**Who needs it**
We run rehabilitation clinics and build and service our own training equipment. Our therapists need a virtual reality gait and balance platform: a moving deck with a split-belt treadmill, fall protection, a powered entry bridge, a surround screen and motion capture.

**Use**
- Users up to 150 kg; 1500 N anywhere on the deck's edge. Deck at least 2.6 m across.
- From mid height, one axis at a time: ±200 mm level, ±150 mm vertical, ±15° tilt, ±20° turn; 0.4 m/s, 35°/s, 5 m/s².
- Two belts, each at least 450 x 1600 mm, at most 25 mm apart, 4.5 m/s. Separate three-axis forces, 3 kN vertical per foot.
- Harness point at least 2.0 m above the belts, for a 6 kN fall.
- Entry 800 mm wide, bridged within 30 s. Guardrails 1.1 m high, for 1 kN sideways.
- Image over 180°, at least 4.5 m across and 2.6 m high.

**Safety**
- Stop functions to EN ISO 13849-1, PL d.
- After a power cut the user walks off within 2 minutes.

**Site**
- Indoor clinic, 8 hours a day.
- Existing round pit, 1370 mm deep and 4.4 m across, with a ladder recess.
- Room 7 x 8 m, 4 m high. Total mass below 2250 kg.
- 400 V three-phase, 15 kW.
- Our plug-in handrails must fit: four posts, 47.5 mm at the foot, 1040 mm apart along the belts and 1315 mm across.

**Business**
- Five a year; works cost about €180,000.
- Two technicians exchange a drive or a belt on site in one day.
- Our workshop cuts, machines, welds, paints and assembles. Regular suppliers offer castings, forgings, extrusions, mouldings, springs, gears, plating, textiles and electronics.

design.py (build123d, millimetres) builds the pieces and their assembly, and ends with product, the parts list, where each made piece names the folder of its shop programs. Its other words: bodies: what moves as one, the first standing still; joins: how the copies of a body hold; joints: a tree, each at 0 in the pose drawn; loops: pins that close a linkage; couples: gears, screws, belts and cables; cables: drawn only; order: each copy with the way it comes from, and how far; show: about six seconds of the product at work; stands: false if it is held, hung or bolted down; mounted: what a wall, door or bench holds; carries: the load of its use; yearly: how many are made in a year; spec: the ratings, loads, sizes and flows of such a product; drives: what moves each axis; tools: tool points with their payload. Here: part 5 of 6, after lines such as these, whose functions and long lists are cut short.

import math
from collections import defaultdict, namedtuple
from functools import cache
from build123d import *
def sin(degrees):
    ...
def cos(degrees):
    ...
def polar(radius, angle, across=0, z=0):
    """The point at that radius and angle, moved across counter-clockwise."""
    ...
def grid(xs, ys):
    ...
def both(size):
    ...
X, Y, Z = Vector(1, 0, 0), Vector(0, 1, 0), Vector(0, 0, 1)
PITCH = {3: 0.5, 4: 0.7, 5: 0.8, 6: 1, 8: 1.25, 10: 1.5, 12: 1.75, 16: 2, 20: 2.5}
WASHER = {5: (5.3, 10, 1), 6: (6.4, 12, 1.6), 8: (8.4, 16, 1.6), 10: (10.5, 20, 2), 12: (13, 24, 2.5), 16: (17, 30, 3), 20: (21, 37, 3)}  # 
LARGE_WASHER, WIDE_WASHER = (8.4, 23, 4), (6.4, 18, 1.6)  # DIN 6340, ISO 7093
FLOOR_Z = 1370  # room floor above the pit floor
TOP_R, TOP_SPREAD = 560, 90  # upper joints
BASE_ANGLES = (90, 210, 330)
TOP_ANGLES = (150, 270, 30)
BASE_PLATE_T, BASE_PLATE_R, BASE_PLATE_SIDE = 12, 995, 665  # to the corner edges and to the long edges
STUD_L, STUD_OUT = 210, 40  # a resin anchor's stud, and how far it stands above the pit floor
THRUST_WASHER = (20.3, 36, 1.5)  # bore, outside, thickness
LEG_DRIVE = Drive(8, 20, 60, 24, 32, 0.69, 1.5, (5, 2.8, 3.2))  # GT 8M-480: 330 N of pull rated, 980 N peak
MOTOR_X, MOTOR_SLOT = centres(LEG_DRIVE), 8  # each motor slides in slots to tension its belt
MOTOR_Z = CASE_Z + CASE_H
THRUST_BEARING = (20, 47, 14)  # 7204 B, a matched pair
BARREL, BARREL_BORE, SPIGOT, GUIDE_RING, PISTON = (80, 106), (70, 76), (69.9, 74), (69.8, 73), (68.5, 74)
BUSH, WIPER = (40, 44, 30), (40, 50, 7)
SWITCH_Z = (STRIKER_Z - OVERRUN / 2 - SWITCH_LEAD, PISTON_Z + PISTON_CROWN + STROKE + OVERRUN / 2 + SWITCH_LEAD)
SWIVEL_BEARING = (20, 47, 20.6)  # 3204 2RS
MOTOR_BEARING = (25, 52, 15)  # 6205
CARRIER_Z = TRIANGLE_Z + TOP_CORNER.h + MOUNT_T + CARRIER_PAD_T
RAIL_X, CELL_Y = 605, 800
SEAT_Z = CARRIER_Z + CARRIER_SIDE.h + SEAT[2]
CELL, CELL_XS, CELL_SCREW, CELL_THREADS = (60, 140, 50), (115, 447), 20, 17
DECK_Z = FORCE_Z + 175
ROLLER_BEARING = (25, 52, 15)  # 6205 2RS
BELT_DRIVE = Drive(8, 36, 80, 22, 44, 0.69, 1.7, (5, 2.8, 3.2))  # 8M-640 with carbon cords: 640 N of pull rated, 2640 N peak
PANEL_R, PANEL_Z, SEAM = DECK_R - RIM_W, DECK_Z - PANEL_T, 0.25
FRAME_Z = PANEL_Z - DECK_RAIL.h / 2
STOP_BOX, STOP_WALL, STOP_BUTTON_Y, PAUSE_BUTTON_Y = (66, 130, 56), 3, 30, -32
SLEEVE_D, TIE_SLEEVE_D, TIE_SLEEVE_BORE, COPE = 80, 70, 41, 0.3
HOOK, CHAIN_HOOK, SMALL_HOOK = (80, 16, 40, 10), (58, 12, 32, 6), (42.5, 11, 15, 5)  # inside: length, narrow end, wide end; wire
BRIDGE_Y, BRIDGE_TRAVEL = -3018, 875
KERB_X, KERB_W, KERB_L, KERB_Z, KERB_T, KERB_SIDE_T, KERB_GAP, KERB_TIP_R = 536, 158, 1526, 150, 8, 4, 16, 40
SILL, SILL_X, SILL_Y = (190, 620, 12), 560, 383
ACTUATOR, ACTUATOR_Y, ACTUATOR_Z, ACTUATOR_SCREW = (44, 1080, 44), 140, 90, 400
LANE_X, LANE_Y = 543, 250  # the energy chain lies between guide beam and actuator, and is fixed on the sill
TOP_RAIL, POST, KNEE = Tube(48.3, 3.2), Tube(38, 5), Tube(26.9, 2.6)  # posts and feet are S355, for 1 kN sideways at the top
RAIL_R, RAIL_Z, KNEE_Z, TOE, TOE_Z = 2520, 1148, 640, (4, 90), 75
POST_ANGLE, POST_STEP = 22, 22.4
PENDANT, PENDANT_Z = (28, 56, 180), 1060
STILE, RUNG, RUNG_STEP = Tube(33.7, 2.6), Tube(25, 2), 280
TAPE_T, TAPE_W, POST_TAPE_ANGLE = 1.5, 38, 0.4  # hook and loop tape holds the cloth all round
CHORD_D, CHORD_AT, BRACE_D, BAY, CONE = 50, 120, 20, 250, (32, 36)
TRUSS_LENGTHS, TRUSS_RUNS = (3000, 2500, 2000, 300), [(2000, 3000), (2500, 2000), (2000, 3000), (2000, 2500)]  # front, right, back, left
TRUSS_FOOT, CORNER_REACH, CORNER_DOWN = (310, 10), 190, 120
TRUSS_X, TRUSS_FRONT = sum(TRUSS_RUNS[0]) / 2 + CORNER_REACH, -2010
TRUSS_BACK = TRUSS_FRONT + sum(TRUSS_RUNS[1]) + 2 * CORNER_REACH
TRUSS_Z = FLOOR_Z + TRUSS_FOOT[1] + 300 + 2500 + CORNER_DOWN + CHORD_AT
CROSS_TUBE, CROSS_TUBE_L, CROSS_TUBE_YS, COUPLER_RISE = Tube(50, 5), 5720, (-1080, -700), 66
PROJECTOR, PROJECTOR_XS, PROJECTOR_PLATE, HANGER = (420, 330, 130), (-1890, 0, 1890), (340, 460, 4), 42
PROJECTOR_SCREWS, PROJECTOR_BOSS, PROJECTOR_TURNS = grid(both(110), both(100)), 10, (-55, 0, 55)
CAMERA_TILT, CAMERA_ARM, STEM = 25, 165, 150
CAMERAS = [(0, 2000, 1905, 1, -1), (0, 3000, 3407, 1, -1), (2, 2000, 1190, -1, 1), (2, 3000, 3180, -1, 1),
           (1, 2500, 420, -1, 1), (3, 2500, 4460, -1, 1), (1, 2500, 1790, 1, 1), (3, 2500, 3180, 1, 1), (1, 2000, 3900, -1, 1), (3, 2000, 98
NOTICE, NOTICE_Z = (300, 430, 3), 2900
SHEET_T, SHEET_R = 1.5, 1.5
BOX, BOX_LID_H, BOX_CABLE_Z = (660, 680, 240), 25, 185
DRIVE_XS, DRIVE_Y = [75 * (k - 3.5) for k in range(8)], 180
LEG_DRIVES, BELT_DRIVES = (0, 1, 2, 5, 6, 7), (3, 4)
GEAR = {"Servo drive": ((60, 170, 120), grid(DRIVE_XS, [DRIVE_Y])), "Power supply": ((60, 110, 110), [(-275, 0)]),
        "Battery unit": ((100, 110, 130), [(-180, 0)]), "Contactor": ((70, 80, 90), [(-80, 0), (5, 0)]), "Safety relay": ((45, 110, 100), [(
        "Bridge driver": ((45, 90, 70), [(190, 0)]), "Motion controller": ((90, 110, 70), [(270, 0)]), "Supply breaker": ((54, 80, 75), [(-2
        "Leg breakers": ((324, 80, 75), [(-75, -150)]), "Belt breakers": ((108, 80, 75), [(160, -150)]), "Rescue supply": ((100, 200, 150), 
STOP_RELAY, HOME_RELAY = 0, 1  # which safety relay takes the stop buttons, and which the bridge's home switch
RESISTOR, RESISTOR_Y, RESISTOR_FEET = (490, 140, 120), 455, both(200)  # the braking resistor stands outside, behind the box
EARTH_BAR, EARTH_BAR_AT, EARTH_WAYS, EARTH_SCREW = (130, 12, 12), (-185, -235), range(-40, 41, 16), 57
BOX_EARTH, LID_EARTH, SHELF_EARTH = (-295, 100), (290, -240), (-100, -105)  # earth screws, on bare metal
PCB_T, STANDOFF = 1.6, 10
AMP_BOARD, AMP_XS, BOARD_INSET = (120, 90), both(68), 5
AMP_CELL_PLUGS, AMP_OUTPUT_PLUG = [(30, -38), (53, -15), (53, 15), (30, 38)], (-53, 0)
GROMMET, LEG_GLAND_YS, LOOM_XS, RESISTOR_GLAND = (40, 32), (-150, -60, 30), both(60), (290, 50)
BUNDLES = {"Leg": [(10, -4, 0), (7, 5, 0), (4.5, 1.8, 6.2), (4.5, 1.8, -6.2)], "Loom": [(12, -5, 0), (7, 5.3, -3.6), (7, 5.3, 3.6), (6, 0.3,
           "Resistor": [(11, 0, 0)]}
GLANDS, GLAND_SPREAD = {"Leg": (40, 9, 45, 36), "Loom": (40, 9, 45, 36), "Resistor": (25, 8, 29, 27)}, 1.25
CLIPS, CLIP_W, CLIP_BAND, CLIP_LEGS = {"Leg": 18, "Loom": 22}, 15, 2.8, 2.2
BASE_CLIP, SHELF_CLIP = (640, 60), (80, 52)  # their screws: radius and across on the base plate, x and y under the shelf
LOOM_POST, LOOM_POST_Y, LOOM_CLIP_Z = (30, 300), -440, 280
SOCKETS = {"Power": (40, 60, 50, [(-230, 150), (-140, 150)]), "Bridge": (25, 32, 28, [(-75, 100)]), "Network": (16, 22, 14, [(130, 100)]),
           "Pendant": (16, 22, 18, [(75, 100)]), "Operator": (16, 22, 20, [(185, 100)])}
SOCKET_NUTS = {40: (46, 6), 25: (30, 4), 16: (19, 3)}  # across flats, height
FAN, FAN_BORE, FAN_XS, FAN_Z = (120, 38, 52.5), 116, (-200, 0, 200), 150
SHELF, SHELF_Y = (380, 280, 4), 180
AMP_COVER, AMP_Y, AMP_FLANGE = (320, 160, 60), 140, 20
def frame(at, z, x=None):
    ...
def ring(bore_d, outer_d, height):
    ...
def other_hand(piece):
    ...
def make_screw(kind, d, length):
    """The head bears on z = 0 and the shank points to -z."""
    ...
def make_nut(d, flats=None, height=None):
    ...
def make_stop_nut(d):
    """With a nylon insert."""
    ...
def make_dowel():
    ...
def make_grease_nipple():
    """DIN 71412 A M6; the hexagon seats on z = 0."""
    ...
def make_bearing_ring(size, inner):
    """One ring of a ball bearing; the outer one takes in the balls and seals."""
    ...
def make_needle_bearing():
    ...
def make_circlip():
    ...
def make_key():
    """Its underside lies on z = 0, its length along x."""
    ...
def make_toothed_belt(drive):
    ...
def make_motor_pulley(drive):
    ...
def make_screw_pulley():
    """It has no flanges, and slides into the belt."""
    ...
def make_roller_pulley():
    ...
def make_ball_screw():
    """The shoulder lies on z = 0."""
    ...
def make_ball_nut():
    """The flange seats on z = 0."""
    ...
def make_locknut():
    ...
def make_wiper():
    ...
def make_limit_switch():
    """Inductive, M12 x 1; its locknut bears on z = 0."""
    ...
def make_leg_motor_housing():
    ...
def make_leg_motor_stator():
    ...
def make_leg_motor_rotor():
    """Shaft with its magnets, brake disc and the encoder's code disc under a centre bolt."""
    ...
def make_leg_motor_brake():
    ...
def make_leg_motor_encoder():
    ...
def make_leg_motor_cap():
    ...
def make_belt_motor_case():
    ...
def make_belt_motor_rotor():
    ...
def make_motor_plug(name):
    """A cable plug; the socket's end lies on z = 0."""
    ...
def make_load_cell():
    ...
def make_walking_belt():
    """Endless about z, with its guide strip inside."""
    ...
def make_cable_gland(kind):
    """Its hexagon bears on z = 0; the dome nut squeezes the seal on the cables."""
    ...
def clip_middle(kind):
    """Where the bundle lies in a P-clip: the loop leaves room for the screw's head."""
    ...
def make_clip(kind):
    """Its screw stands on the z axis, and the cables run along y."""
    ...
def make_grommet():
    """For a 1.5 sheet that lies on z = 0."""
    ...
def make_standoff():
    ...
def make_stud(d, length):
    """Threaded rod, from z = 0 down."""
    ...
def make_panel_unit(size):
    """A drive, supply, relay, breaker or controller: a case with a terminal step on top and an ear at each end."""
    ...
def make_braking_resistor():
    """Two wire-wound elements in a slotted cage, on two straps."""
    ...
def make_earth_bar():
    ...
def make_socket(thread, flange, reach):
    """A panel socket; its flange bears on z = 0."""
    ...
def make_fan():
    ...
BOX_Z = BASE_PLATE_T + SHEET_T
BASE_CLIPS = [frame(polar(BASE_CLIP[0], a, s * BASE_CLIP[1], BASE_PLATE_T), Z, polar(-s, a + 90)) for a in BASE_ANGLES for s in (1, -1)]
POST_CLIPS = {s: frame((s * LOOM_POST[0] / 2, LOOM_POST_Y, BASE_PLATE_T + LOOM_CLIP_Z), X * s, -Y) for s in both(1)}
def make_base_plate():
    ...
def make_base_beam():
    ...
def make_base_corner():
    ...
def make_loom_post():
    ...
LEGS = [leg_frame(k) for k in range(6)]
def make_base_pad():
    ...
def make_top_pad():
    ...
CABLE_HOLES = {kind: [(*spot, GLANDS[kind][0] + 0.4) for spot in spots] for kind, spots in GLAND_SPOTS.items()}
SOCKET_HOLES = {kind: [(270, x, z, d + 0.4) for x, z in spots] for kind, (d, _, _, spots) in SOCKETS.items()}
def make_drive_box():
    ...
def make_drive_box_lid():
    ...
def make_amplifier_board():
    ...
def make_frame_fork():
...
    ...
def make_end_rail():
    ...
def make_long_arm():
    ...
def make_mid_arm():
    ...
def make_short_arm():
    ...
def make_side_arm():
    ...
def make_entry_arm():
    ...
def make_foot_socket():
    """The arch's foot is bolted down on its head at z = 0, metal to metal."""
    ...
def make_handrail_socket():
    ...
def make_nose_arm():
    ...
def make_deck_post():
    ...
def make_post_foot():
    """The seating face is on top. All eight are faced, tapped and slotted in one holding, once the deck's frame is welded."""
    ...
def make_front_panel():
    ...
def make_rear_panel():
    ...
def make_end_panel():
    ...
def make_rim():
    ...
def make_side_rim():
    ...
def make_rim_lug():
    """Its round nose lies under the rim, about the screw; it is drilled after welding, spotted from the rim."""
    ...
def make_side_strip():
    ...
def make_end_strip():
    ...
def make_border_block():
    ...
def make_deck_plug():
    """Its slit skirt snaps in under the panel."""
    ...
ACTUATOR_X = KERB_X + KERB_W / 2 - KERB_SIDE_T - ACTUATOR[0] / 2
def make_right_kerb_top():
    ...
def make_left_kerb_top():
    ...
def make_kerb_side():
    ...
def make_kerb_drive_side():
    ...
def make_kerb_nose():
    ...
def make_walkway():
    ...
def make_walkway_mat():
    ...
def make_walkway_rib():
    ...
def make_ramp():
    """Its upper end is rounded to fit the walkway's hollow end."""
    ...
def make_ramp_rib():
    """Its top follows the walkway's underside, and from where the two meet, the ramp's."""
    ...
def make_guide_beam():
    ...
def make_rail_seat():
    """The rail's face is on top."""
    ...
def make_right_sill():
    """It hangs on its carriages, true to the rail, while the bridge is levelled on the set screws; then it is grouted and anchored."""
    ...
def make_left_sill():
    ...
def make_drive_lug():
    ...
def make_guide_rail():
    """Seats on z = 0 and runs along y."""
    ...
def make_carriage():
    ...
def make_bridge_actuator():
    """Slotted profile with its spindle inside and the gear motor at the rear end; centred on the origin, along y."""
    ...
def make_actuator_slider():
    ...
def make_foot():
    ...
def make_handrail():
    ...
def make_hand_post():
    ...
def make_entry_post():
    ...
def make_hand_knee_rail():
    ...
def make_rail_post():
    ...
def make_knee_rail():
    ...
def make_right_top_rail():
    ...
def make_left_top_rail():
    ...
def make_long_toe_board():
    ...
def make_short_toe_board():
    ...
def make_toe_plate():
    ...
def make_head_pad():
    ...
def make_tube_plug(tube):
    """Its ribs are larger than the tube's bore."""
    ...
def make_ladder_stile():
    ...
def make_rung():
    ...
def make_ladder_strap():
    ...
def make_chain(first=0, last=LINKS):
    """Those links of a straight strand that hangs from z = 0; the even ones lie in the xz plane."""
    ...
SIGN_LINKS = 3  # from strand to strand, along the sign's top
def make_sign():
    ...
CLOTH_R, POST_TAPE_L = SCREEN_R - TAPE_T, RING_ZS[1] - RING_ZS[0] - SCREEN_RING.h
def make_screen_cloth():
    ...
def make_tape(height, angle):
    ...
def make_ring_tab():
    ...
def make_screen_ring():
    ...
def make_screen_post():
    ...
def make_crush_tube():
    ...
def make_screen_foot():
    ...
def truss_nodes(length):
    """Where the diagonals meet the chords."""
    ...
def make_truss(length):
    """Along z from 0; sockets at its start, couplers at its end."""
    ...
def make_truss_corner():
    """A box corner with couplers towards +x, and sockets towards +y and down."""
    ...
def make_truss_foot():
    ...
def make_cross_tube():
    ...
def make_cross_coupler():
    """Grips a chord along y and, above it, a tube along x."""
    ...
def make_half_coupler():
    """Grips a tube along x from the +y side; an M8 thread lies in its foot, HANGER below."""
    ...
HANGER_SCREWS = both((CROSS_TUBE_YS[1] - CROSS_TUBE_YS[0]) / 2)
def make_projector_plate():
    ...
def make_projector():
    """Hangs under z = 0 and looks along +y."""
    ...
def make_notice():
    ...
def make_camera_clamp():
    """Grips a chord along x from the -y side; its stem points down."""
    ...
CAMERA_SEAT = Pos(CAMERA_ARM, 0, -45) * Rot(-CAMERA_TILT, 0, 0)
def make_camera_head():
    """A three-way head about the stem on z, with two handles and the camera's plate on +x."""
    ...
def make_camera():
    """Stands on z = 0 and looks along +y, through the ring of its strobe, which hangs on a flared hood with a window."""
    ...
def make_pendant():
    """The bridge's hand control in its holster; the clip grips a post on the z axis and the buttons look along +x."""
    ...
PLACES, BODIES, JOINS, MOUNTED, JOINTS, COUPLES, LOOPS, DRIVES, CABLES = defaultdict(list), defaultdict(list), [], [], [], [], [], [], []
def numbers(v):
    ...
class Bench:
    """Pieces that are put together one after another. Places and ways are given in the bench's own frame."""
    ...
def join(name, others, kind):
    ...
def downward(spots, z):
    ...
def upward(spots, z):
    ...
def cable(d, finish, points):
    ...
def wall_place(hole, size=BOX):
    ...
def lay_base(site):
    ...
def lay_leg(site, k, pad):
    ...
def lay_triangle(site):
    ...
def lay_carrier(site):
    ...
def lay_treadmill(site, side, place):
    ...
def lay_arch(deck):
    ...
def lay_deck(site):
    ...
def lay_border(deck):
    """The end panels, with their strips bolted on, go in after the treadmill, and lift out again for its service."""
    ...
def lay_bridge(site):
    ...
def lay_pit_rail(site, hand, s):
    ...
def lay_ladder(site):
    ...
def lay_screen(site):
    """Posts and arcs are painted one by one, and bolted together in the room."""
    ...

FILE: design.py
def lay_truss(site):
    columns, cameras, projectors = [], [], []
    for x, y in COLUMNS:
        column = site.moved(Pos(x, y, FLOOR_Z))
        MOUNTED.append(column.put("Truss foot"))
        below = MOUNTED[-1]
        column.anchors(12, 80, grid(both(60), [0]), TRUSS_FOOT[1])
        stub = column.put("Truss 300", Pos(0, 0, TRUSS_FOOT[1]), Z, 60, press=below)
        columns.append(column.put("Truss 2500", Pos(0, 0, TRUSS_FOOT[1] + 300), Z, 60, press=stub))

    ring_bench, corners, beams = site.aside(), {}, {}

    def run(bench, k):
        """Beams on from corner k, each over the couplers of the one before."""
        reach, last = CORNER_REACH, corners[k]
        for length in TRUSS_RUNS[k]:
            last = beams[k, length] = bench.moved(CORNERS[k]).put(f"Truss {length}", frame(X * reach, X, Y), X, 60, press=last)
            reach += length
        return last

    for k, bench in ((3, ring_bench), (1, site.aside())):
        corners[k] = bench.put("Truss corner", CORNERS[k])
        last = run(bench, k)
        corners[(k + 1) % 4] = bench.moved(CORNERS[k]).put("Truss corner", CORNERS[k].inverse() * CORNERS[(k + 1) % 4], X, 60, press=last)
        if k == 3:
            front = run(bench, 0)
        else:
            back = run(bench, 2)
            ring_bench.fit("right truss", bench, X, 60)
    JOINS.extend([[front, corners[1], "press"], [back, corners[3], "press"]] + [[corners[k], columns[k], "press"] for k in range(4)])
    site.fit("truss ring", ring_bench, Z, 100)

    tube_z, tubes = TRUSS_Z + CHORD_AT + COUPLER_RISE, []
    for y in CROSS_TUBE_YS:
        couplers = [site.put("Cross coupler", Pos(s * TRUSS_X + x, y, TRUSS_Z + CHORD_AT), clamp=beams[k, 2500])  # two at each end build the tube in
                    for s, k in ((-1, 3), (1, 1)) for x in both(CHORD_AT)]
        tubes.append(site.put("Cross tube", frame((-CROSS_TUBE_L / 2, y, tube_z), X), clamp=couplers))
        for way in (X, -X):
            site.put("Cross tube plug", frame(way * CROSS_TUBE_L / 2 + Vector(0, y, tube_z), way), way, 20, press=tubes[-1])
    for x, turn in zip(PROJECTOR_XS, PROJECTOR_TURNS):
        place = Pos(x, sum(CROSS_TUBE_YS) / 2, tube_z - HANGER - PROJECTOR_PLATE[2])
        hanger = site.aside(place)
        for y, tube in zip(HANGER_SCREWS, tubes):
            join(hanger.put("Half coupler", Pos(0, y, HANGER + PROJECTOR_PLATE[2])), tube, "clamp")
        hanger.put("Projector plate", way=-Z)
        hanger.screws("Button screw M8x16", upward(grid([0], HANGER_SCREWS), 0))
        projectors.append(hanger.moved(Rot(0, 0, turn)))
        projectors[-1].put("Projector", way=-Z)
        projectors[-1].screws("Cap screw M6x12", downward(PROJECTOR_SCREWS, PROJECTOR_PLATE[2]))
        site.fit(f"projector {turn}", hanger, [Y * 60, -Z * 500])

    board = site.moved(frame((TRUSS_X, TRUSS_FRONT - CHORD_AT - HANGER, NOTICE_Z), -Y, X))
    for x in both(CHORD_AT):
        board.put("Half coupler", frame((x, 0, -HANGER), -Z, Y if x > 0 else -Y), X * math.copysign(1, x), 60, clamp=columns[1])
    board.put("Notice")
    board.screws("Button screw M8x16", downward(grid(both(CHORD_AT), [0]), NOTICE[2]))

    for k, length, along, outward, up in CAMERAS:
        clamp = site.moved(CORNERS[k] * Pos(along, -outward * CHORD_AT, up * CHORD_AT) * Rot(0, 0, 90 - 90 * outward) * Rot(0, 90 + 90 * up, 0))
        grip = clamp.put("Camera clamp", way=-Y, travel=60, clamp=beams[k, length])
        at = clamp.point(0, 0, -STEM)
        head = site.moved(Pos(at) * Rot(0, 0, math.degrees(math.atan2(at.X, -at.Y) + math.asin(CAMERA_ARM / math.hypot(at.X, at.Y)))))
        head.put("Camera head", way=Z * up, travel=60, clamp=grip)
        cameras.append(head.moved(CAMERA_SEAT))
        cameras[-1].put("Camera", travel=20)
    return cameras, projectors


MOUNTS = [(p.X, p.Y) for p in (polar(TOP_R, a) for a in TOP_ANGLES)]
COLUMNS = [(-TRUSS_X, TRUSS_FRONT), (TRUSS_X, TRUSS_FRONT), (TRUSS_X, TRUSS_BACK), (-TRUSS_X, TRUSS_BACK)]
CORNERS = [Pos(x, y, TRUSS_Z) * Rot(0, 0, 90 * k) for k, (x, y) in enumerate(COLUMNS)]
PENDANT_PLACE = Rot(0, 0, POST_ANGLE - 90) * Pos(RAIL_R, 0, PENDANT_Z)
SITE = Bench("base")
PADS = lay_base(SITE)
LEG_ENDS = [lay_leg(SITE, k, PADS[k // 2]) for k in range(6)]
lay_triangle(SITE)
lay_carrier(SITE)
lay_deck(SITE)
BELT_OUTLETS = [lay_treadmill(SITE, side, Rot(0, 0, turn)) for side, turn in (("right", 0), ("left", 180))]
DECK = SITE.moved(body="deck")
lay_border(DECK)
STOP_STATION = lay_arch(DECK)
lay_screen(SITE)
lay_pit_rail(SITE, "Right", 1)
lay_pit_rail(SITE, "Left", -1)
lay_ladder(SITE)
BRIDGE_FLOOR = lay_bridge(SITE)
CAMERA_BENCHES, PROJECTOR_BENCHES = lay_truss(SITE)



BUNDLE = [(-8, 0), (3, 8), (9, 0), (2, -9)]  # side by side in a grommet
BLACK, ORANGE, GREEN, VIOLET, EARTH = "black rubber", "orange plastic", "green plastic", "#4b3f9e plastic", "#9db82c plastic"


def terminal(name, x=0, y=0, k=0):
    """A terminal on top of unit k of that name, entered from above."""
    size, spots = GEAR[name]
    return ((spots[k][0] + x, spots[k][1] + y, BOX_Z + size[2]), (0, 0, -1))


def drive_terminal(k, x, y):
    return terminal("Servo drive", x, y, k)


def earth_terminal(k):
    return ((EARTH_BAR_AT[0] + EARTH_WAYS[k], EARTH_BAR_AT[1], BOX_Z + EARTH_BAR[2]), (0, 0, -1))


def leaving(spot):
    return (spot[0], tuple(-n for n in spot[1]))


def in_clip(bench, kind, j, place, heading):
    """Cable j of a bundle through a clip, the way that is nearer to heading."""
    (_, a, b), way = BUNDLES[kind][j], Y * math.copysign(1, Plane(place).y_dir.dot(heading))
    return bench.moved(place).along(*[(clip_middle(kind) + Vector(a, 0, b) + way * step, way) for step in both(CLIP_W / 2 + 5)])


def in_gland(kind, j, k):
    """Cable j of a bundle, in through gland k of its kind."""
    (_, a, b), (_, length, _, high) = BUNDLES[kind][j], GLANDS[kind]
    gland = SITE.moved(Pos(0, 0, BASE_PLATE_T) * wall_place(CABLE_HOLES[kind][k]))
    return gland.along(*[((GLAND_SPREAD * a, GLAND_SPREAD * b, z), -Z) for z in (high + 5, -length - 5)])


def loose(kind, j, side, *middles):
    """Cable j of a bundle whose middle runs through those points, in a plane that faces side."""
    (_, a, b), middles = BUNDLES[kind][j], [Vector(p) for p in middles]
    ways = [(q - p).normalized() for p, q in zip(middles[:1] + middles, middles[1:] + middles[-1:])]
    return [p + (side * a + side.cross(way) * b) * GLAND_SPREAD for p, way in zip(middles, ways)]


def wire_legs():
    for k, (leg, up, clip, outlets) in enumerate(LEG_ENDS):
        s = math.copysign(1, LEGS[k].origin.X)
        corner, side = BASE_ANGLES[k // 2], 1 - 2 * (k % 2)
        row = (2, 2, 0, 1, 1, 0)[k]
        drive, y = (2 - row if s < 0 else 5 + row), LEG_GLAND_YS[row]
        across, lane = polar(side, corner + 90), side * (BASE_CLIP[1] - clip_middle("Leg").X)
        loop = [polar(r, corner, lane, z) for r, z in ((700, 270), (645, 215), (675, 150), (745, 105), (735, 40))]
        if corner == 90:  # round the braking resistor, on top of the side beam
            run = [(s * 90, 585, 30), (s * 200, 585, 60), (s * 320, 545, 80), (s * 450, 320, 80), (s * 465, 120, 140), (s * 425, y + 10, 190)]
        else:
            run = [polar(560, corner, lane, 40), (s * 465, y - 70, 130), (s * 425, y - 10, 190)]
        for j, finish in enumerate((ORANGE, GREEN, BLACK, BLACK)):
            if j < 2:
                start = [(outlets[j], -Z), (outlets[j].X - 40, up * 86, MOTOR_Z - 10 - 10 * (outlets[j].X > MOTOR_X))]
            else:
                z, x = SWITCH_Z[j - 2], 35 + 8 * j
                down = [(-50, up * 50, z - 90), (10, up * 46, 320), (x - 10, up * 66, 200)] if j == 3 else [(-50, up * 62, z + 15), (15, up * 74, z + 5)]
                start = [((-BARREL[0] / 2 - 32, 0, z), -X), (-95, up * 25, z), *down, (x, up * 82, MOTOR_Z + 15)]
            way = leg.along(*start) + in_clip(leg, "Leg", j, clip, -X) + in_clip(leg, "Leg", j, Pos(-35, 0, 0) * clip, -X)[1:]
            way += SITE.along(*loose("Leg", j, across, *loop)) + in_clip(SITE, "Leg", j, BASE_CLIPS[k], polar(-1, corner))
            way += SITE.along(*loose("Leg", j, Z, *run))
            cable(BUNDLES["Leg"][j][0], finish, way + in_gland("Leg", j, row + 3 * (s < 0)) + SITE.along(drive_terminal(drive, 0, 22 * j - 60)))


def loom(s, j, *ends):
    """From the clip under the amplifier shelf, in a loop that is long enough for every pose, to the clip on the loom post; then
    through a gland of the drive box to a terminal."""
    x, post_x = s * LOOM_XS[1], s * (LOOM_POST[0] / 2 + clip_middle("Loom").Z)
    loop = loose("Loom", j, -X * s, (x, 210, 770), (x, 285, 640), (x, 255, 450), (x, 100, 345), (x, -100, 365), (post_x, -320, 440), (post_x, -430, 400))
    way = in_clip(DECK, "Loom", j, SHELF_CLIPS[s], Y) + DECK.along(loop[0]) + SITE.along(*loop[1:]) + in_clip(SITE, "Loom", j, POST_CLIPS[s], -Z)
    return way + in_gland("Loom", j, s > 0) + SITE.along(*ends)


def wire_deck():
    under = CARRIER_Z - 12
    for s, outlets in zip((1, -1), BELT_OUTLETS):
        for j, (d, finish) in enumerate(((12, ORANGE), (7, GREEN))):
            p = outlets[j]
            way = [(p, (s, 0, 0)), (s * (465 - 55 * j), p.Y - s * 50, p.Z - 5), (s * (430 - 45 * j), s * 830, under - 20), (s * (270 - 15 * j), s * 470, under),
                   (s * (240 - 15 * j), s * 330, under), (s * (215 - 15 * j), -25 - 35 * (s < 0), under), (s * (120 - 10 * j), -45 + 15 * j, under - 4)]
            cable(d, finish, DECK.along(*way) + loom(s, j, (s * 50, -100, 200 + 10 * j), drive_terminal(BELT_DRIVES[s > 0], 0, 22 * j - 60)))
        board_z, grommet_z = CARRIER_Z + STANDOFF + PCB_T, CARRIER_Z + AMP_COVER[2] - AMP_GROMMETS[0][2]
        for j, (x, y) in enumerate(grid(CELL_XS, both(CELL_Y))):
            (a, b), z, lane = BUNDLE[j], SEAT_Z + 11, 272 if x == CELL_XS[0] else 288
            outlet = x - CELL[0] / 2 - 10
            way = [((s * outlet, y, z), (-s, 0, 0)), (s * (outlet - 28), y * 0.94, z), (s * (outlet - 10), y * 0.82, z), (s * lane, y * 0.62, z),
                   (s * lane, AMP_Y + y * 0.12, z - 5)]
            way += [((s * (AMP_COVER[0] / 2 + step), AMP_Y + a, grommet_z + b), (-s, 0, 0)) for step in (25, -12)]
            plug_x, plug_y = AMP_CELL_PLUGS[j]
            cable(5, BLACK, DECK.along(*way, ((s * (AMP_XS[1] + plug_x), AMP_Y + s * plug_y, board_z), -Z)))
        way = [((s * (AMP_XS[1] + AMP_OUTPUT_PLUG[0]), AMP_Y, board_z), Z)] + [((s * 6, AMP_Y - AMP_COVER[1] / 2 + step, grommet_z), -Y) for step in (10, -25)]
        way += [(s * 30, -15, CARRIER_Z + 5)]
        cable(7, BLACK, DECK.along(*way) + loom(s, 2, (150, -100 + 10 * s, 200), terminal("Motion controller", 20 * s, -20)))
    strap = ((SHELF_EARTH[0], SHELF_Y + SHELF_EARTH[1], CARRIER_Z - SHELF[2] - 6), -Z)
    cable(6, EARTH, DECK.along(strap, (-60, 30, under - 45), (30, -15, under - 25)) + loom(1, 3, (-40, -255, 150), earth_terminal(5)))
    x, y = -STOP_CABLE_AT[0], STOP_CABLE_AT[1]
    beside = [flip(SIDE_LINE @ at_height(SIDE_LINE, h)) + Y * (SLEEVE_D / 2 + 5) for h in (1050, 900, 600, 300)]
    below = [((x, y, z), -Z) for z in (DECK_Z + 50, PANEL_Z - 20)] + [(-1150, y, FRAME_Z), (-720, y, FRAME_Z - 70), (-640, y, SEAT_Z + 10),
                                                                     (-500, y, SEAT_Z + 5), (-200, -200, CARRIER_Z + 20), (-75, -70, under - 10)]
    l, h = STOP_BOX[1:]
    inside = [((0, STOP_BUTTON_Y, h - 20), -Z), (0, 5, 16), *[((0, -l / 2 + step, h / 2), -Y) for step in (12, -25)], (-30, -l / 2 - 100, 12)]
    cable(6, BLACK, STOP_STATION.along(*inside) + DECK.along(*beside, *below) + loom(-1, 3, terminal("Safety relay", -8, -32, STOP_RELAY)))


def wire_drive_box():
    def socket(kind, k=0):
        x, z = SOCKETS[kind][3][k]
        return ((x, -BOX[1] / 2 + 16, BASE_PLATE_T + z), (0, 1, 0))

    def link(d, start, end, finish=BLACK):
        cable(d, finish, SITE.along(leaving(start) if start[1][2] else start, end))

    def over(d, start, end, finish=BLACK):
        """The same, over the units that stand between its ends."""
        a, b = Vector(start[0]), Vector(end[0])
        tops = [(p.X, p.Y, BOX_Z + 170 + d) for p in (a + (b - a) * share for share in (0.2, 0.8))]
        cable(d, finish, SITE.along(leaving(start) if start[1][2] else start, *tops, end))

    def stop_relay(x, y):
        return terminal("Safety relay", x, y, STOP_RELAY)

    def home_relay(x, y):
        return terminal("Safety relay", x, y, HOME_RELAY)

    for k, (x, breakers) in enumerate(((-14, "Leg breakers"), (14, "Belt breakers"))):  # 4 x 6 mm2
        link(14, socket("Power", k), terminal("Contactor", x, -16))
        link(14, terminal("Contactor", x, 16), terminal("Contactor", x, 16, 1))
        link(14, terminal("Contactor", x, -16, 1), terminal(breakers, 0, -16))
        link(6, socket("Power", k), earth_terminal(k), EARTH)
    for n, k in enumerate(LEG_DRIVES):  # 4 x 1.5 mm2
        over(9, terminal("Leg breakers", 54 * n - 135, 16), drive_terminal(k, 0, 60))
    for x, k in zip(both(27), BELT_DRIVES):  # 4 x 2.5 mm2
        over(11, terminal("Belt breakers", x, 16), drive_terminal(k, 0, 60))
    link(14, socket("Power"), terminal("Supply breaker", 0, -16))
    link(8, terminal("Supply breaker", 0, 16), terminal("Power supply", 0, -30))
    over(6, earth_terminal(2), terminal("Power supply", 14, -30), EARTH)
    link(6, earth_terminal(3), ((BOX_EARTH[0], 12 - BOX[1] / 2, BASE_PLATE_T + BOX_EARTH[1]), (0, -1, 0)), EARTH)
    link(6, earth_terminal(4), ((-LID_EARTH[0], LID_EARTH[1], BASE_PLATE_T + BOX[2] + 2 * SHEET_T - 12), (0, 0, 1)), EARTH)

    for drives, gland, s in ((LEG_DRIVES, 1, -1), (BELT_DRIVES, 0, 1)):  # each group's DC link, and the lead from one chopper to the resistor
        for k, following in zip(drives, drives[1:]):
            link(8, drive_terminal(k, 16, -10), drive_terminal(following, -16, -10))
        element = ((s * RESISTOR[0] / 2, RESISTOR_Y, BASE_PLATE_T + RESISTOR_GLAND[1]), (s, 0, 0))
        chopper = drive_terminal(drives[0 if s < 0 else -1], -16, 60)
        cable(11, BLACK, SITE.along(element) + in_gland("Resistor", 0, gland) + SITE.along((s * 290, 290, 120), (s * 262, 265, 190), chopper))
    over(8, terminal("Rescue supply", 0, 70), drive_terminal(LEG_DRIVES[-1], 16, -10))  # 2 x 2.5 mm2
    over(6, terminal("Power supply", 14, 10), terminal("Rescue supply", -25, 70))
    over(5, stop_relay(8, -16), terminal("Rescue supply", -25, 50))

    link(8, terminal("Power supply", 0, 30), terminal("Battery unit", -30, 30))
    link(8, terminal("Battery unit", -10, 30), drive_terminal(0, -16, 45))
    link(7, terminal("Battery unit", 10, 30), stop_relay(-8, 32))
    link(4, terminal("Battery unit", 30, 30), terminal("Motion controller", -25, 30))
    for x in FAN_XS:
        over(3, terminal("Power supply", -14, -10), ((x - 50, BOX[1] / 2 - SHEET_T - FAN[1], BASE_PLATE_T + FAN_Z + 45), (0, 1, 0)))
    for k in range(len(DRIVE_XS) - 1):  # from drive to drive: 24 V, both channels of safe torque off, field bus
        for d, y, finish in ((8, 45, BLACK), (5, 33, BLACK), (6, 22, GREEN)):
            link(d, drive_terminal(k, 16, y), drive_terminal(k + 1, -16, y), finish)
    link(6, stop_relay(8, 32), home_relay(-8, 32))  # 24 V, and safe torque off through both relays in series
    over(5, home_relay(8, 32), drive_terminal(7, 16, 33))
    over(6, terminal("Motion controller", 0, 30), drive_terminal(7, 16, 22), GREEN)

    for k in range(2):  # coil and mirror contact
        link(5, stop_relay(-8, 16 - 16 * k), terminal("Contactor", 0, 0, k))
    over(5, socket("Operator"), stop_relay(8, -32))
    over(4, stop_relay(8, 16), terminal("Motion controller", -25, 10))
    link(4, home_relay(8, 16), terminal("Motion controller", -25, 20))
    over(7, stop_relay(8, 0), terminal("Bridge driver", -8, 20))
    link(4, terminal("Motion controller", -25, -5), terminal("Bridge driver", 8, 20))
    over(8, socket("Bridge"), terminal("Bridge driver", -8, -20))
    over(4, socket("Bridge"), home_relay(-8, -16))
    over(5, socket("Pendant"), terminal("Bridge driver", 8, -20))
    over(6, socket("Network"), terminal("Motion controller", 0, -35), GREEN)


def across_the_pit(x, kind):
    """Over the pit's edge, down its wall and along its floor to a socket."""
    socket = wall_place(SOCKET_HOLES[kind][0]).position + Vector(0, -SOCKETS[kind][2], BASE_PLATE_T)
    return BRIDGE_FLOOR.along((x, 800, 8), (x, 900, -60)) + SITE.along(
        (x, -2110, 300), (x - 50, -1950, 6), (socket.X + 150, -830, 30), (socket.X, -620, 100), (socket, Y))


def wire_bridge():
    holster = SITE.moved(Pos(0, 0, FLOOR_Z) * PENDANT_PLACE)
    top, bottom = Vector(45, 10, -420), Vector(60, -150, -800)
    coil = [top + (bottom - top) * (k / 100) + polar(9, 90 * k) for k in range(101)]
    cord = holster.along(((0, POST.d / 2 + 14 + PENDANT[1] / 2, -PENDANT[2]), -Z), *coil)
    cable(5, BLACK, cord + BRIDGE_FLOOR.along((KERB_X + 190, 640, 8)) + across_the_pit(KERB_X + 170, "Pendant"))

    # The actuator's lead comes in at the kerb's open tip, and follows the stroke in an energy chain, 20 deep, that no wall crosses.
    kerb, low, high, turn = BRIDGE_FLOOR.moved(body="bridge"), SILL[2] + 10, SILL[2] + 96, LANE_Y - BRIDGE_TRAVEL / 2 - 75
    fixed, moving = BRIDGE_FLOOR.along(((LANE_X, LANE_Y, low), -Y)), kerb.along(((LANE_X, turn + 50, high), Y))
    motor_y = ACTUATOR_Y - ACTUATOR[1] / 2 - 120
    cable(10, BLACK, BRIDGE_FLOOR.along(((LANE_X, LANE_Y, low), Y), (LANE_X, 700, low - 4)) + across_the_pit(LANE_X, "Bridge"))
    cable(20, "black plastic", fixed + kerb.along(((LANE_X, turn, low), -Y), ((LANE_X, turn - 43, (low + high) / 2), Z)) + moving)
    cable(10, BLACK, moving + kerb.along((LANE_X + 12, turn + 100, high - 30), (LANE_X + 30, turn + 50, 50), (ACTUATOR_X, motor_y, 45),
                                         (ACTUATOR_X, motor_y - 70, 60), ((ACTUATOR_X, motor_y, ACTUATOR_Z), Y)))


def down_the_truss(j, k, length, along, up):
    """In between the diagonals of run k, from above or below, then inside the truss to the front left column, and down it."""
    start, home = CORNER_REACH + sum(TRUSS_RUNS[k][:TRUSS_RUNS[k].index(length)]), -1 if k < 2 else 1
    node = min((start + z for z in truss_nodes(length)[1:-1]), key=lambda z: abs(z - along))
    beam, shift = SITE.moved(CORNERS[k]), polar(30, 28 * j)
    path = [beam.point(node, 0, 0)] + [CORNERS[c].position for c in ([], [1], [3], [])[k] + [0]] + [Vector(*COLUMNS[0], FLOOR_Z + 200)]
    spots = [p + (q - p).normalized() * step + Vector(shift.X, shift.Y, shift.X - shift.Y) / 2
             for p, q in zip(path, path[1:]) for step in (150, 250, (q - p).length - 250, (q - p).length - 150)]
    foot = SITE.moved(Pos(*COLUMNS[0], FLOOR_Z))
    floor = foot.along((shift.X, -150, 130 + shift.Y), (shift.X - 150, -330, 6), (shift.X - 330, shift.Y - 420, 4))
    return beam.along(((node - 10 * home, 0, up * (CHORD_AT + 45)), -Z * up), (node + 10 * home, 0, up * 70)) + SITE.along(*spots) + floor


def wire_truss():
    for j, ((k, length, along, outward, up), camera) in enumerate(zip(CAMERAS, CAMERA_BENCHES)):
        round_the_head = [(-20, -110, 40), (-150, -60, 120)] if outward == up == 1 else [(-20, -110, 10), (-150, -190, -20)]
        if k == 0:  # the spare length hangs in a coil
            round_the_head[1:] = [(-70 + 75 * sin(a), -170 - a / 30, 45 - 75 * cos(a)) for a in range(0, 600, 60)] + [(-215, -150, 50)]
        cable(7, VIOLET, camera.along(((0, -50, 30), -Y), *round_the_head) + down_the_truss(j, k, length, along, up))
    for j, (x, projector) in enumerate(zip(PROJECTOR_XS, PROJECTOR_BENCHES)):
        y, z = CROSS_TUBE_YS[0] - CROSS_TUBE.d / 2 - 20, TRUSS_Z + CHORD_AT + COUPLER_RISE + 9 * j
        way = projector.along(((-180, -PROJECTOR[1] / 2, -PROJECTOR[2] / 2), -Y), (-180, -PROJECTOR[1] / 2 - 90, -50))
        way += SITE.along((x - 380, y - 60, z - 30), (x - 480, y, z), (200 - TRUSS_X, y, z + 20))
        cable(8, BLACK, way + down_the_truss(len(CAMERAS) + j, 3, 2500, TRUSS_BACK - y + 100, 1))
        side = 1 if x > 0 else -1  # a steel safety wire, from the projector's outer side over the nearer tube
        ends = [(side * (PROJECTOR[0] / 2 + out), -100, -30) for out in (0, 30)]
        eye = projector.point(*ends[1])
        tube = Vector(eye.X + side * 50, min(CROSS_TUBE_YS, key=lambda y: abs(y - eye.Y)), TRUSS_Z + CHORD_AT + COUPLER_RISE)
        loop = [tube + Vector(side * a / 15, math.copysign(38, eye.Y - tube.Y) * cos(a), 38 * sin(a)) for a in range(-20, 281, 50)]
        cable(3, "zinc steel", projector.along(*ends) + SITE.along(*loop) + projector.along(*ends[::-1]))


wire_legs()
wire_deck()
wire_drive_box()
wire_bridge()
wire_truss()


def copies(name, piece):
    return [place * piece for place in PLACES[name]]


if __name__ == "__main__":
    assembly = Compound(children=[
        *copies("Base plate", make_base_plate()),  # Base plate
        *copies("Base corner", make_base_corner()),  # Base corner
        *copies("Base beam", make_base_beam()),  # Base beam
        *copies("Base pad", make_base_pad()),  # Base pad
        *copies("Loom post", make_loom_post()),  # Loom post
        *copies("Anchor stud", make_stud(20, STUD_L)),  # Anchor stud
        *copies("Washer M20", ring(*WASHER[20])),  # Washer M20
        *copies("Nut M20", make_nut(20)),  # Nut M20
        *copies("Drive box", make_drive_box()),  # Drive box
        *copies("Servo drive", make_panel_unit(GEAR["Servo drive"][0])),  # Servo drive
        *copies("Power supply", make_panel_unit(GEAR["Power supply"][0])),  # Power supply
        *copies("Battery unit", make_panel_unit(GEAR["Battery unit"][0])),  # Battery unit
        *copies("Contactor", make_panel_unit(GEAR["Contactor"][0])),  # Contactor
        *copies("Safety relay", make_panel_unit(GEAR["Safety relay"][0])),  # Safety relay
        *copies("Bridge driver", make_panel_unit(GEAR["Bridge driver"][0])),  # Bridge driver
        *copies("Motion controller", make_panel_unit(GEAR["Motion controller"][0])),  # Motion controller
        *copies("Supply breaker", make_panel_unit(GEAR["Supply breaker"][0])),  # Supply breaker
        *copies("Leg breakers", make_panel_unit(GEAR["Leg breakers"][0])),  # Leg breakers
        *copies("Belt breakers", make_panel_unit(GEAR["Belt breakers"][0])),  # Belt breakers
        *copies("Rescue supply", make_panel_unit(GEAR["Rescue supply"][0])),  # Rescue supply
        *copies("Cap screw M5x12", make_screw("ISO4762", 5, 12)),  # Cap screw M5x12
        *copies("Earth bar", make_earth_bar()),  # Earth bar
        *copies("Cap screw M5x20", make_screw("ISO4762", 5, 20)),  # Cap screw M5x20
        *copies("Washer M5", ring(*WASHER[5])),  # Washer M5
        *copies("Nut M5", make_nut(5)),  # Nut M5
        *copies("Grommet", make_grommet()),  # Grommet
        *copies("Leg gland", make_cable_gland("Leg")),  # Leg gland
        *copies("Loom gland", make_cable_gland("Loom")),  # Loom gland
        *copies("Resistor gland", make_cable_gland("Resistor")),  # Resistor gland
        *copies("Power socket", make_socket(*SOCKETS["Power"][:3])),  # Power socket
        *copies("Socket nut M40", make_nut(40, *SOCKET_NUTS[40])),  # Socket nut M40
        *copies("Bridge socket", make_socket(*SOCKETS["Bridge"][:3])),  # Bridge socket
        *copies("Socket nut M25", make_nut(25, *SOCKET_NUTS[25])),  # Socket nut M25
        *copies("Network socket", make_socket(*SOCKETS["Network"][:3])),  # Network socket
        *copies("Socket nut M16", make_nut(16, *SOCKET_NUTS[16])),  # Socket nut M16
        *copies("Pendant socket", make_socket(*SOCKETS["Pendant"][:3])),  # Pendant socket
        *copies("Operator socket", make_socket(*SOCKETS["Operator"][:3])),  # Operator socket
        *copies("Fan", make_fan()),  # Fan
        *copies("Braking resistor", make_braking_resistor()),  # Braking resistor
        *copies("Leg clip", make_clip("Leg")),  # Leg clip
        *copies("Loom clip", make_clip("Loom")),  # Loom clip
        *copies("Tapping screw 4.8x19", make_screw("TAPPING", 4.8, 19)),  # Tapping screw 4.8x19
        *copies("Drive box lid", make_drive_box_lid()),  # Drive box lid
        *copies("Tapping screw 4.2x9.5", make_screw("TAPPING", 4.2, 9.5)),  # Tapping screw 4.2x9.5
        *copies("Belt case", make_belt_case()),  # Belt case
        *copies("Thrust bearing outer ring", make_bearing_ring(THRUST_BEARING, False)),  # Thrust bearing outer ring
        *copies("Thrust bearing inner ring", make_bearing_ring(THRUST_BEARING, True)),  # Thrust bearing inner ring
        *copies("Bearing cap", make_bearing_cap()),  # Bearing cap
        *copies("Sunk screw M5x16", make_screw("ISO10642", 5, 16)),  # Sunk screw M5x16
        *copies("Buffer", make_buffer()),  # Buffer
        *copies("Piston", make_piston()),  # Piston
        *copies("Guide ring", make_guide_ring()),  # Guide ring
        *copies("Ball screw", make_ball_screw()),  # Ball screw
        *copies("Ball nut", make_ball_nut()),  # Ball nut
        *copies("Striker", make_striker()),  # Striker
        *copies("Sunk screw M6x30", make_screw("ISO10642", 6, 30)),  # Sunk screw M6x30
        *copies("Rod", make_rod()),  # Rod
        *copies("Barrel", make_barrel()),  # Barrel
        *copies("Sunk screw M8x30", make_screw("ISO10642", 8, 30)),  # Sunk screw M8x30
        *copies("Gland", make_gland()),  # Gland
        *copies("Rod bush", ring(*BUSH)),  # Rod bush
        *copies("Wiper", make_wiper()),  # Wiper
        *copies("Cap screw M8x40", make_screw("ISO4762", 8, 40)),  # Cap screw M8x40
        *copies("Washer M6", ring(*WASHER[6])),  # Washer M6
        *copies("Grease nipple", make_grease_nipple()),  # Grease nipple
        *copies("Limit switch", make_limit_switch()),  # Limit switch
        *copies("Leg motor housing", make_leg_motor_housing()),  # Leg motor housing
        *copies("Leg motor rotor", make_leg_motor_rotor()),  # Leg motor rotor
        *copies("Leg motor stator", make_leg_motor_stator()),  # Leg motor stator

        *copies("Motor bearing outer ring", make_bearing_ring(MOTOR_BEARING, False)),  # Motor bearing outer ring
        *copies("Motor bearing inner ring", make_bearing_ring(MOTOR_BEARING, True)),  # Motor bearing inner ring
        *copies("Leg motor brake", make_leg_motor_brake()),  # Leg motor brake
        *copies("Leg motor encoder", make_leg_motor_encoder()),  # Leg motor encoder
        *copies("Leg motor cap", make_leg_motor_cap()),  # Leg motor cap
        *copies("Key", make_key()),  # Key
        *copies("Leg motor pulley", make_motor_pulley(LEG_DRIVE)),  # Leg motor pulley
        *copies("Set screw M5x8", make_screw("ISO4026", 5, 8)),  # Set screw M5x8
        *copies("Leg belt", make_toothed_belt(LEG_DRIVE)),  # Leg belt
        *copies("Screw pulley", make_screw_pulley()),  # Screw pulley
        *copies("Locknut", make_locknut()),  # Locknut
        *copies("Large washer M8", ring(*LARGE_WASHER)),  # Large washer M8
        *copies("Cap screw M8x30", make_screw("ISO4762", 8, 30)),  # Cap screw M8x30
        *copies("Leg fork", make_leg_fork()),  # Leg fork
        *copies("Needle bearing", make_needle_bearing()),  # Needle bearing
        *copies("Case lid", make_case_lid()),  # Case lid
        *copies("Belt cover", make_belt_cover()),  # Belt cover
        *copies("Sunk screw M8x25", make_screw("ISO10642", 8, 25)),  # Sunk screw M8x25
        *copies("Cap screw M8x25", make_screw("ISO4762", 8, 25)),  # Cap screw M8x25
        *copies("Swivel pin", make_swivel_pin()),  # Swivel pin
        *copies("Swivel bearing outer ring", make_bearing_ring(SWIVEL_BEARING, False)),  # Swivel bearing outer ring
        *copies("Swivel bearing inner ring", make_bearing_ring(SWIVEL_BEARING, True)),  # Swivel bearing inner ring
        *copies("Rod head", make_rod_head()),  # Rod head
        *copies("Circlip", make_circlip()),  # Circlip
        *copies("Cross", make_cross()),  # Cross
        *copies("Thrust washer", ring(*THRUST_WASHER)),  # Thrust washer
        *copies("Trunnion", make_trunnion()),  # Trunnion
        *copies("Leg power plug", make_motor_plug("Leg power")),  # Leg power plug
        *copies("Feedback plug", make_motor_plug("Feedback")),  # Feedback plug
        *copies("Dowel", make_dowel()),  # Dowel
        *copies("Frame fork", make_frame_fork()),  # Frame fork
        *copies("Cap screw M10x30", make_screw("ISO4762", 10, 30)),  # Cap screw M10x30
        *copies("Triangle corner", make_triangle_corner()),  # Triangle corner
        *copies("Triangle beam", make_triangle_beam()),  # Triangle beam
        *copies("Top pad", make_top_pad()),  # Top pad
        *copies("Triangle mount", make_triangle_mount()),  # Triangle mount
        *copies("Carrier side", make_carrier_side()),  # Carrier side
        *copies("Carrier cross", make_carrier_cross()),  # Carrier cross
        *copies("Carrier pad", make_carrier_pad()),  # Carrier pad
        *copies("Seat", make_seat()),  # Seat
        *copies("Outrigger", make_outrigger()),  # Outrigger
        *copies("Amplifier shelf", make_amplifier_shelf()),  # Amplifier shelf
        *copies("Standoff", make_standoff()),  # Standoff
        *copies("Amplifier board", make_amplifier_board()),  # Amplifier board
        *copies("Cap screw M3x6", make_screw("ISO4762", 3, 6)),  # Cap screw M3x6
        *copies("Amplifier cover", make_amplifier_cover()),  # Amplifier cover
        *copies("Button screw M4x6", make_screw("ISO7380", 4, 6)),  # Button screw M4x6
        *copies("Washer M12", ring(*WASHER[12])),  # Washer M12
        *copies("Bolt M12x25", make_screw("ISO4017", 12, 25)),  # Bolt M12x25
        *copies("Deck rail", make_deck_rail()),  # Deck rail
        *copies("End rail", make_end_rail()),  # End rail
        *copies("Nose arm", make_nose_arm()),  # Nose arm
        *copies("Long arm", make_long_arm()),  # Long arm
        *copies("Mid arm", make_mid_arm()),  # Mid arm
        *copies("Short arm", make_short_arm()),  # Short arm
        *copies("Side arm", make_side_arm()),  # Side arm
        *copies("Entry arm", make_entry_arm()),  # Entry arm
        *copies("Foot socket", make_foot_socket()),  # Foot socket
        *copies("Handrail socket", make_handrail_socket()),  # Handrail socket
        *copies("Deck post", make_deck_post()),  # Deck post
        *copies("Post foot", make_post_foot()),  # Post foot
        *copies("Rim lug", make_rim_lug()),  # Rim lug
        *copies("Front panel", make_front_panel()),  # Front panel
        *copies("Rear panel", make_rear_panel()),  # Rear panel
        *copies("Rim", make_rim()),  # Rim
        *copies("Side rim", make_side_rim()),  # Side rim
        *copies("Wood screw 4x40", make_screw("WOOD", 4, 40)),  # Wood screw 4x40
        *copies("Cap screw M10x25", make_screw("ISO4762", 10, 25)),  # Cap screw M10x25
        *copies("Force plate", make_force_plate()),  # Force plate
        *copies("Load cell", make_load_cell()),  # Load cell
        *copies("Washer M10", ring(*WASHER[10])),  # Washer M10
        *copies("Cap screw M10x35", make_screw("ISO4762", 10, 35)),  # Cap screw M10x35
        *copies("Inner plate", make_inner_plate()),  # Inner plate
        *copies("Bed bar", make_bed_bar()),  # Bed bar
        *copies("Sunk screw M6x20", make_screw("ISO10642", 6, 20)),  # Sunk screw M6x20
        *copies("Wear board", make_wear_board()),  # Wear board
        *copies("Wide facing", make_wide_facing()),  # Wide facing
        *copies("Narrow facing", make_narrow_facing()),  # Narrow facing
        *copies("Motor bracket", make_motor_bracket()),  # Motor bracket
        *copies("Cap screw M8x35", make_screw("ISO4762", 8, 35)),  # Cap screw M8x35
        *copies("Drive axle", make_drive_axle()),  # Drive axle
        *copies("Roller bearing outer ring", make_bearing_ring(ROLLER_BEARING, False)),  # Roller bearing outer ring
        *copies("Roller bearing inner ring", make_bearing_ring(ROLLER_BEARING, True)),  # Roller bearing inner ring
        *copies("Roller shell", make_roller_shell()),  # Roller shell
        *copies("Roller hub", make_roller_hub()),  # Roller hub
        *copies("Roller pulley", make_roller_pulley()),  # Roller pulley
        *copies("Cap screw M6x25", make_screw("ISO4762", 6, 25)),  # Cap screw M6x25
        *copies("Idler axle", make_idler_axle()),  # Idler axle
        *copies("Draw link", make_draw_link()),  # Draw link
        *copies("Bolt M12x70", make_screw("ISO4017", 12, 70)),  # Bolt M12x70
        *copies("Walking belt", make_walking_belt()),  # Walking belt
        *copies("Tension bar", make_tension_bar()),  # Tension bar
        *copies("Belt motor case", make_belt_motor_case()),  # Belt motor case
        *copies("Belt motor rotor", make_belt_motor_rotor()),  # Belt motor rotor
        *copies("Belt motor pulley", make_motor_pulley(BELT_DRIVE)),  # Belt motor pulley
        *copies("Roller belt", make_toothed_belt(BELT_DRIVE)),  # Roller belt
        *copies("Motor spacer", make_motor_spacer()),  # Motor spacer
        *copies("Outer plate", make_outer_plate()),  # Outer plate
        *copies("Washer M8", ring(*WASHER[8])),  # Washer M8
        *copies("Cap screw M8x80", make_screw("ISO4762", 8, 80)),  # Cap screw M8x80
        *copies("Bolt M8x35", make_screw("ISO4017", 8, 35)),  # Bolt M8x35
        *copies("Bolt M8x20", make_screw("ISO4017", 8, 20)),  # Bolt M8x20
        *copies("Nut M8", make_nut(8)),  # Nut M8
        *copies("Nut M12", make_nut(12)),  # Nut M12
        *copies("Thin nut M12", make_nut(12, height=6)),  # Thin nut M12
        *copies("Belt power plug", make_motor_plug("Belt power")),  # Belt power plug
        *copies("End panel", make_end_panel()),  # End panel
        *copies("End strip", make_end_strip()),  # End strip
        *copies("Wide washer M6", ring(*WIDE_WASHER)),  # Wide washer M6
        *copies("Nut M6", make_nut(6)),  # Nut M6
        *copies("Side strip", make_side_strip()),  # Side strip
        *copies("Border block", make_border_block()),  # Border block
        *copies("Wood screw 4x20", make_screw("WOOD", 4, 20)),  # Wood screw 4x20
        *copies("Deck plug", make_deck_plug()),  # Deck plug
        *copies("Arch hoop", make_arch_hoop()),  # Arch hoop
        *copies("Eye sleeve", make_eye_sleeve()),  # Eye sleeve
        *copies("Right arch tie", make_right_arch_tie()),  # Right arch tie
        *copies("Right arch leg", make_right_arch_leg()),  # Right arch leg
        *copies("Arch foot", make_arch_foot()),  # Arch foot
        *copies("Left arch tie", make_left_arch_tie()),  # Left arch tie
        *copies("Left arch leg", make_left_arch_leg()),  # Left arch leg
        *copies("Stop pad", make_stop_pad()),  # Stop pad
        *copies("Eye bolt M12", make_eye_bolt(12, 75)),  # Eye bolt M12
        *copies("Carabiner", make_snap_hook(HOOK)),  # Carabiner
        *copies("Carabiner gate", make_snap_hook(HOOK, gate=True)),  # Carabiner gate
        *copies("Lanyard", make_lanyard()),  # Lanyard
        *copies("Rope tail", make_rope_tail()),  # Rope tail
        *copies("Stop nut M12", make_stop_nut(12)),  # Stop nut M12
        *copies("Washer M16", ring(*WASHER[16])),  # Washer M16
        *copies("Bolt M16x150", make_screw("ISO4017", 16, 150)),  # Bolt M16x150
        *copies("Right entry sleeve", make_entry_sleeve()),  # Right entry sleeve
        *copies("Right side sleeve", make_side_sleeve()),  # Right side sleeve
        *copies("Right tie sleeve", make_tie_sleeve()),  # Right tie sleeve
        *copies("Left entry sleeve", other_hand(make_entry_sleeve())),  # Left entry sleeve
        *copies("Left side sleeve", make_left_side_sleeve()),  # Left side sleeve
        *copies("Left tie sleeve", other_hand(make_tie_sleeve())),  # Left tie sleeve
        *copies("Stop box", make_stop_box()),  # Stop box
        *copies("Cap screw M4x8", make_screw("ISO4762", 4, 8)),  # Cap screw M4x8
        *copies("Stop button", make_stop_button()),  # Stop button
        *copies("Screen foot", make_screen_foot()),  # Screen foot
        *copies("Screen post", make_screen_post()),  # Screen post
        *copies("Crush tube", make_crush_tube()),  # Crush tube
        *copies("Anchor bolt M10x70", make_screw("ISO4017", 10, 70)),  # Anchor bolt M10x70
        *copies("Screen ring", make_screen_ring()),  # Screen ring
        *copies("Ring tab", make_ring_tab()),  # Ring tab
        *copies("Button screw M8x60", make_screw("ISO7380", 8, 60)),  # Button screw M8x60
        *copies("Ring tape", make_tape(TAPE_W, 180)),  # Ring tape
        *copies("Post tape", make_tape(POST_TAPE_L, POST_TAPE_ANGLE)),  # Post tape
        *copies("Screen cloth", make_screen_cloth()),  # Screen cloth
        *copies("Foot", make_foot()),  # Foot
        *copies("Rail post", make_rail_post()),  # Rail post
        *copies("Knee rail", make_knee_rail()),  # Knee rail
        *copies("Long toe board", make_long_toe_board()),  # Long toe board
        *copies("Right top rail", make_right_top_rail()),  # Right top rail
        *copies("Tube plug", make_tube_plug(TOP_RAIL)),  # Tube plug
        *copies("Pendant", make_pendant()),  # Pendant
        *copies("Short toe board", make_short_toe_board()),  # Short toe board
        *copies("Toe plate", make_toe_plate()),  # Toe plate
        *copies("Left top rail", make_left_top_rail()),  # Left top rail
        *copies("Head pad", make_head_pad()),  # Head pad
        *copies("Ladder stile", make_ladder_stile()),  # Ladder stile
        *copies("Rung", make_rung()),  # Rung
        *copies("Ladder strap", make_ladder_strap()),  # Ladder strap
        *copies("Ladder plug", make_tube_plug(STILE)),  # Ladder plug
        *copies("Right kerb top", make_right_kerb_top()),  # Right kerb top
        *copies("Guide beam", make_guide_beam()),  # Guide beam
        *copies("Rail seat", make_rail_seat()),  # Rail seat
        *copies("Kerb side", make_kerb_side()),  # Kerb side
        *copies("Kerb drive side", make_kerb_drive_side()),  # Kerb drive side
        *copies("Kerb nose", make_kerb_nose()),  # Kerb nose
        *copies("Left kerb top", make_left_kerb_top()),  # Left kerb top
        *copies("Walkway", make_walkway()),  # Walkway
        *copies("Walkway rib", make_walkway_rib()),  # Walkway rib
        *copies("Ramp rib", make_ramp_rib()),  # Ramp rib
        *copies("Ramp", make_ramp()),  # Ramp
        *copies("Walkway mat", make_walkway_mat()),  # Walkway mat
        *copies("Guide rail", make_guide_rail()),  # Guide rail
        *copies("Carriage", make_carriage()),  # Carriage
        *copies("Bridge actuator", make_bridge_actuator()),  # Bridge actuator
        *copies("Actuator slider", make_actuator_slider()),  # Actuator slider
        *copies("Button screw M8x10", make_screw("ISO7380", 8, 10)),  # Button screw M8x10
        *copies("Right sill", make_right_sill()),  # Right sill
        *copies("Drive lug", make_drive_lug()),  # Drive lug
        *copies("Sunk screw M6x18", make_screw("ISO10642", 6, 18)),  # Sunk screw M6x18
        *copies("Set screw M10x12", make_screw("ISO4026", 10, 12)),  # Set screw M10x12
        *copies("Left sill", make_left_sill()),  # Left sill
        *copies("Anchor bolt M12x80", make_screw("ISO4017", 12, 80)),  # Anchor bolt M12x80
        *copies("Entry post", make_entry_post()),  # Entry post
        *copies("Hand post", make_hand_post()),  # Hand post
        *copies("Hand knee rail", make_hand_knee_rail()),  # Hand knee rail
        *copies("Handrail", make_handrail()),  # Handrail
        *copies("Eye bolt M8", make_eye_bolt(8, 13)),  # Eye bolt M8
        *copies("Cap screw M10x20", make_screw("ISO4762", 10, 20)),  # Cap screw M10x20
        *copies("Chain hook", make_snap_hook(CHAIN_HOOK)),  # Chain hook
        *copies("Chain hook gate", make_snap_hook(CHAIN_HOOK, gate=True)),  # Chain hook gate
        *copies("Small hook", make_snap_hook(SMALL_HOOK)),  # Small hook
        *copies("Small hook gate", make_snap_hook(SMALL_HOOK, gate=True)),  # Small hook gate
        *copies("Sign", make_sign()),  # Sign
        *copies("Red chain", make_chain()),  # Red chain
        *copies("White chain", make_chain(first=1)),  # White chain
        *copies("Sign chain", make_chain(last=SIGN_LINKS)),  # Sign chain
        *copies("Truss foot", make_truss_foot()),  # Truss foot
        *copies("Truss 300", make_truss(300)),  # Truss 300
        *copies("Truss 2500", make_truss(2500)),  # Truss 2500
        *copies("Truss corner", make_truss_corner()),  # Truss corner
        *copies("Truss 2000", make_truss(2000)),  # Truss 2000
        *copies("Truss 3000", make_truss(3000)),  # Truss 3000
        *copies("Cross coupler", make_cross_coupler()),  # Cross coupler
        *copies("Cross tube", make_cross_tube()),  # Cross tube
        *copies("Cross tube plug", make_tube_plug(CROSS_TUBE)),  # Cross tube plug
        *copies("Half coupler", make_half_coupler()),  # Half coupler
        *copies("Projector plate", make_projector_plate()),  # Projector plate
        *copies("Button screw M8x16", make_screw("ISO7380", 8, 16)),  # Button screw M8x16
        *copies("Projector", make_projector()),  # Projector
        *copies("Cap screw M6x12", make_screw("ISO4762", 6, 12)),  # Cap screw M6x12
        *copies("Notice", make_notice()),  # Notice
        *copies("Camera clamp", make_camera_clamp()),  # Camera clamp
        *copies("Camera head", make_camera_head()),  # Camera head
        *copies("Camera", make_camera()),  # Camera
    ])


# ---------------------------------------------------------------- the product

STEEL, STRONG_STEEL, PIN_STEEL = "mild steel S235", "structural steel S355", "case-hardening steel 16MnCr5"
ALUMINIUM, EXTRUSION, ACETAL, POLYURETHANE, PHENOLIC = "aluminium 6061-T6", "aluminium 6063-T6", "acetal (POM)", "TPU", "phenolic laminate"
SATIN_BLACK, DECK_GREY, RED = "#141414 paint", "#55564f paint", "#e0463c paint"
MADE = [
    (STEEL, SATIN_BLACK, "Base plate, Base corner, Base beam, Base pad, Loom post, Triangle corner, Triangle beam, Top pad, Triangle mount, Carrier side, "
     "Carrier cross, Carrier pad, Outrigger, Seat, Amplifier shelf, Right arch tie, Left arch tie, Arch foot, Stop pad, "
     "Hand knee rail, Handrail, Knee rail, Right top rail, Left top rail, Long toe board, Short toe board, Toe plate, "
     "Screen post, Screen ring, Ring tab, Projector plate, Right sill, Left sill, Drive lug"),
    (STRONG_STEEL, SATIN_BLACK, "Arch hoop, Eye sleeve, Right arch leg, Left arch leg, Foot, Entry post, Hand post, Rail post, Screen foot"),
    (STEEL, "#4a4a48 paint", "Right kerb top, Left kerb top, Kerb side, Kerb drive side, Kerb nose, Guide beam, Rail seat, Walkway, Walkway rib, Ramp, Ramp rib"),
    (STEEL, "#9a9c9c paint", "Ladder stile, Rung, Ladder strap, Inner plate"),
    ("steel DC01", "light grey paint", "Drive box, Drive box lid, Amplifier cover"),
    (STEEL, "zinc steel", "Striker, Roller shell, Roller hub, Crush tube"),
    (STRONG_STEEL, "zinc steel", "Bearing cap, Draw link"),
    (STRONG_STEEL, "blackened steel", "Frame fork, Leg fork, Cross, Rod head, Swivel pin, Drive axle, Idler axle"),
    (STRONG_STEEL, "chrome", "Rod"),
    (PIN_STEEL, "steel", "Trunnion"),
    (ACETAL, "white plastic", "Guide ring"),
    (ALUMINIUM, "aluminium", "Belt case, Case lid, Belt cover, Piston, Gland, Force plate, Outer plate, Bed bar, Tension bar, Motor spacer, "
     "Motor bracket, Post foot, Foot socket, Handrail socket"),
    (ALUMINIUM, SATIN_BLACK, "Rim lug"),
    (EXTRUSION, "aluminium", "Barrel, Deck rail, End rail, Nose arm, Long arm, Side arm, Mid arm, Short arm, Entry arm, Deck post"),
    (EXTRUSION, SATIN_BLACK, "Cross tube"),
    (EXTRUSION, RED, "Rim, Side rim"),
    (ALUMINIUM, RED, "Side strip, End strip, Border block"),
    ("plywood", DECK_GREY, "Front panel, Rear panel, End panel"),
    ("plywood", "plywood", "Wear board"),
    (PHENOLIC, "#3b2a1c plastic", "Wide facing, Narrow facing"),
    (POLYURETHANE, "#b5651d plastic", "Buffer"),
    ("rubber", "#48494a rubber", "Walkway mat"),
    (ALUMINIUM, "white paint", "Notice"),
    ("ABS", "white plastic", "Sign"),
    ("fabric", "#e4e4e8 fabric", "Screen cloth"),
    ("FR4", "green", "Amplifier board"),
]
PIECES = {name: {"folder": name.lower().replace(" ", "_"), "material": material, "finish": finish}
          for material, finish, names in MADE for name in names.split(", ")}


def thread(male, d, start, end, pitch=None):
    return {"male": male, "d": d, "pitch": pitch or PITCH[d], "from": numbers(start), "to": numbers(end)}


def male(d, z0, z1, pitch=None):
    return thread(True, d, (0, 0, z0), (0, 0, z1), pitch)


def female(d, z0, z1, pitch=None, spots=((0, 0),)):
    return [thread(False, d, (x, y, z0), (x, y, z1), pitch) for x, y, *_ in spots]


def tapped_threads(holes):
    return [thread(False, h.tap, h.at, h.at + h.along * h.tap_depth, h.pitch) for h in holes if h.tap]


def buy(name, sold_as, grams=None, material=None, finish=None, **more):
    PIECES[name] = {"bought": sold_as} | {k: v for k, v in (("grams", grams), ("material", material), ("finish", finish)) if v} | more
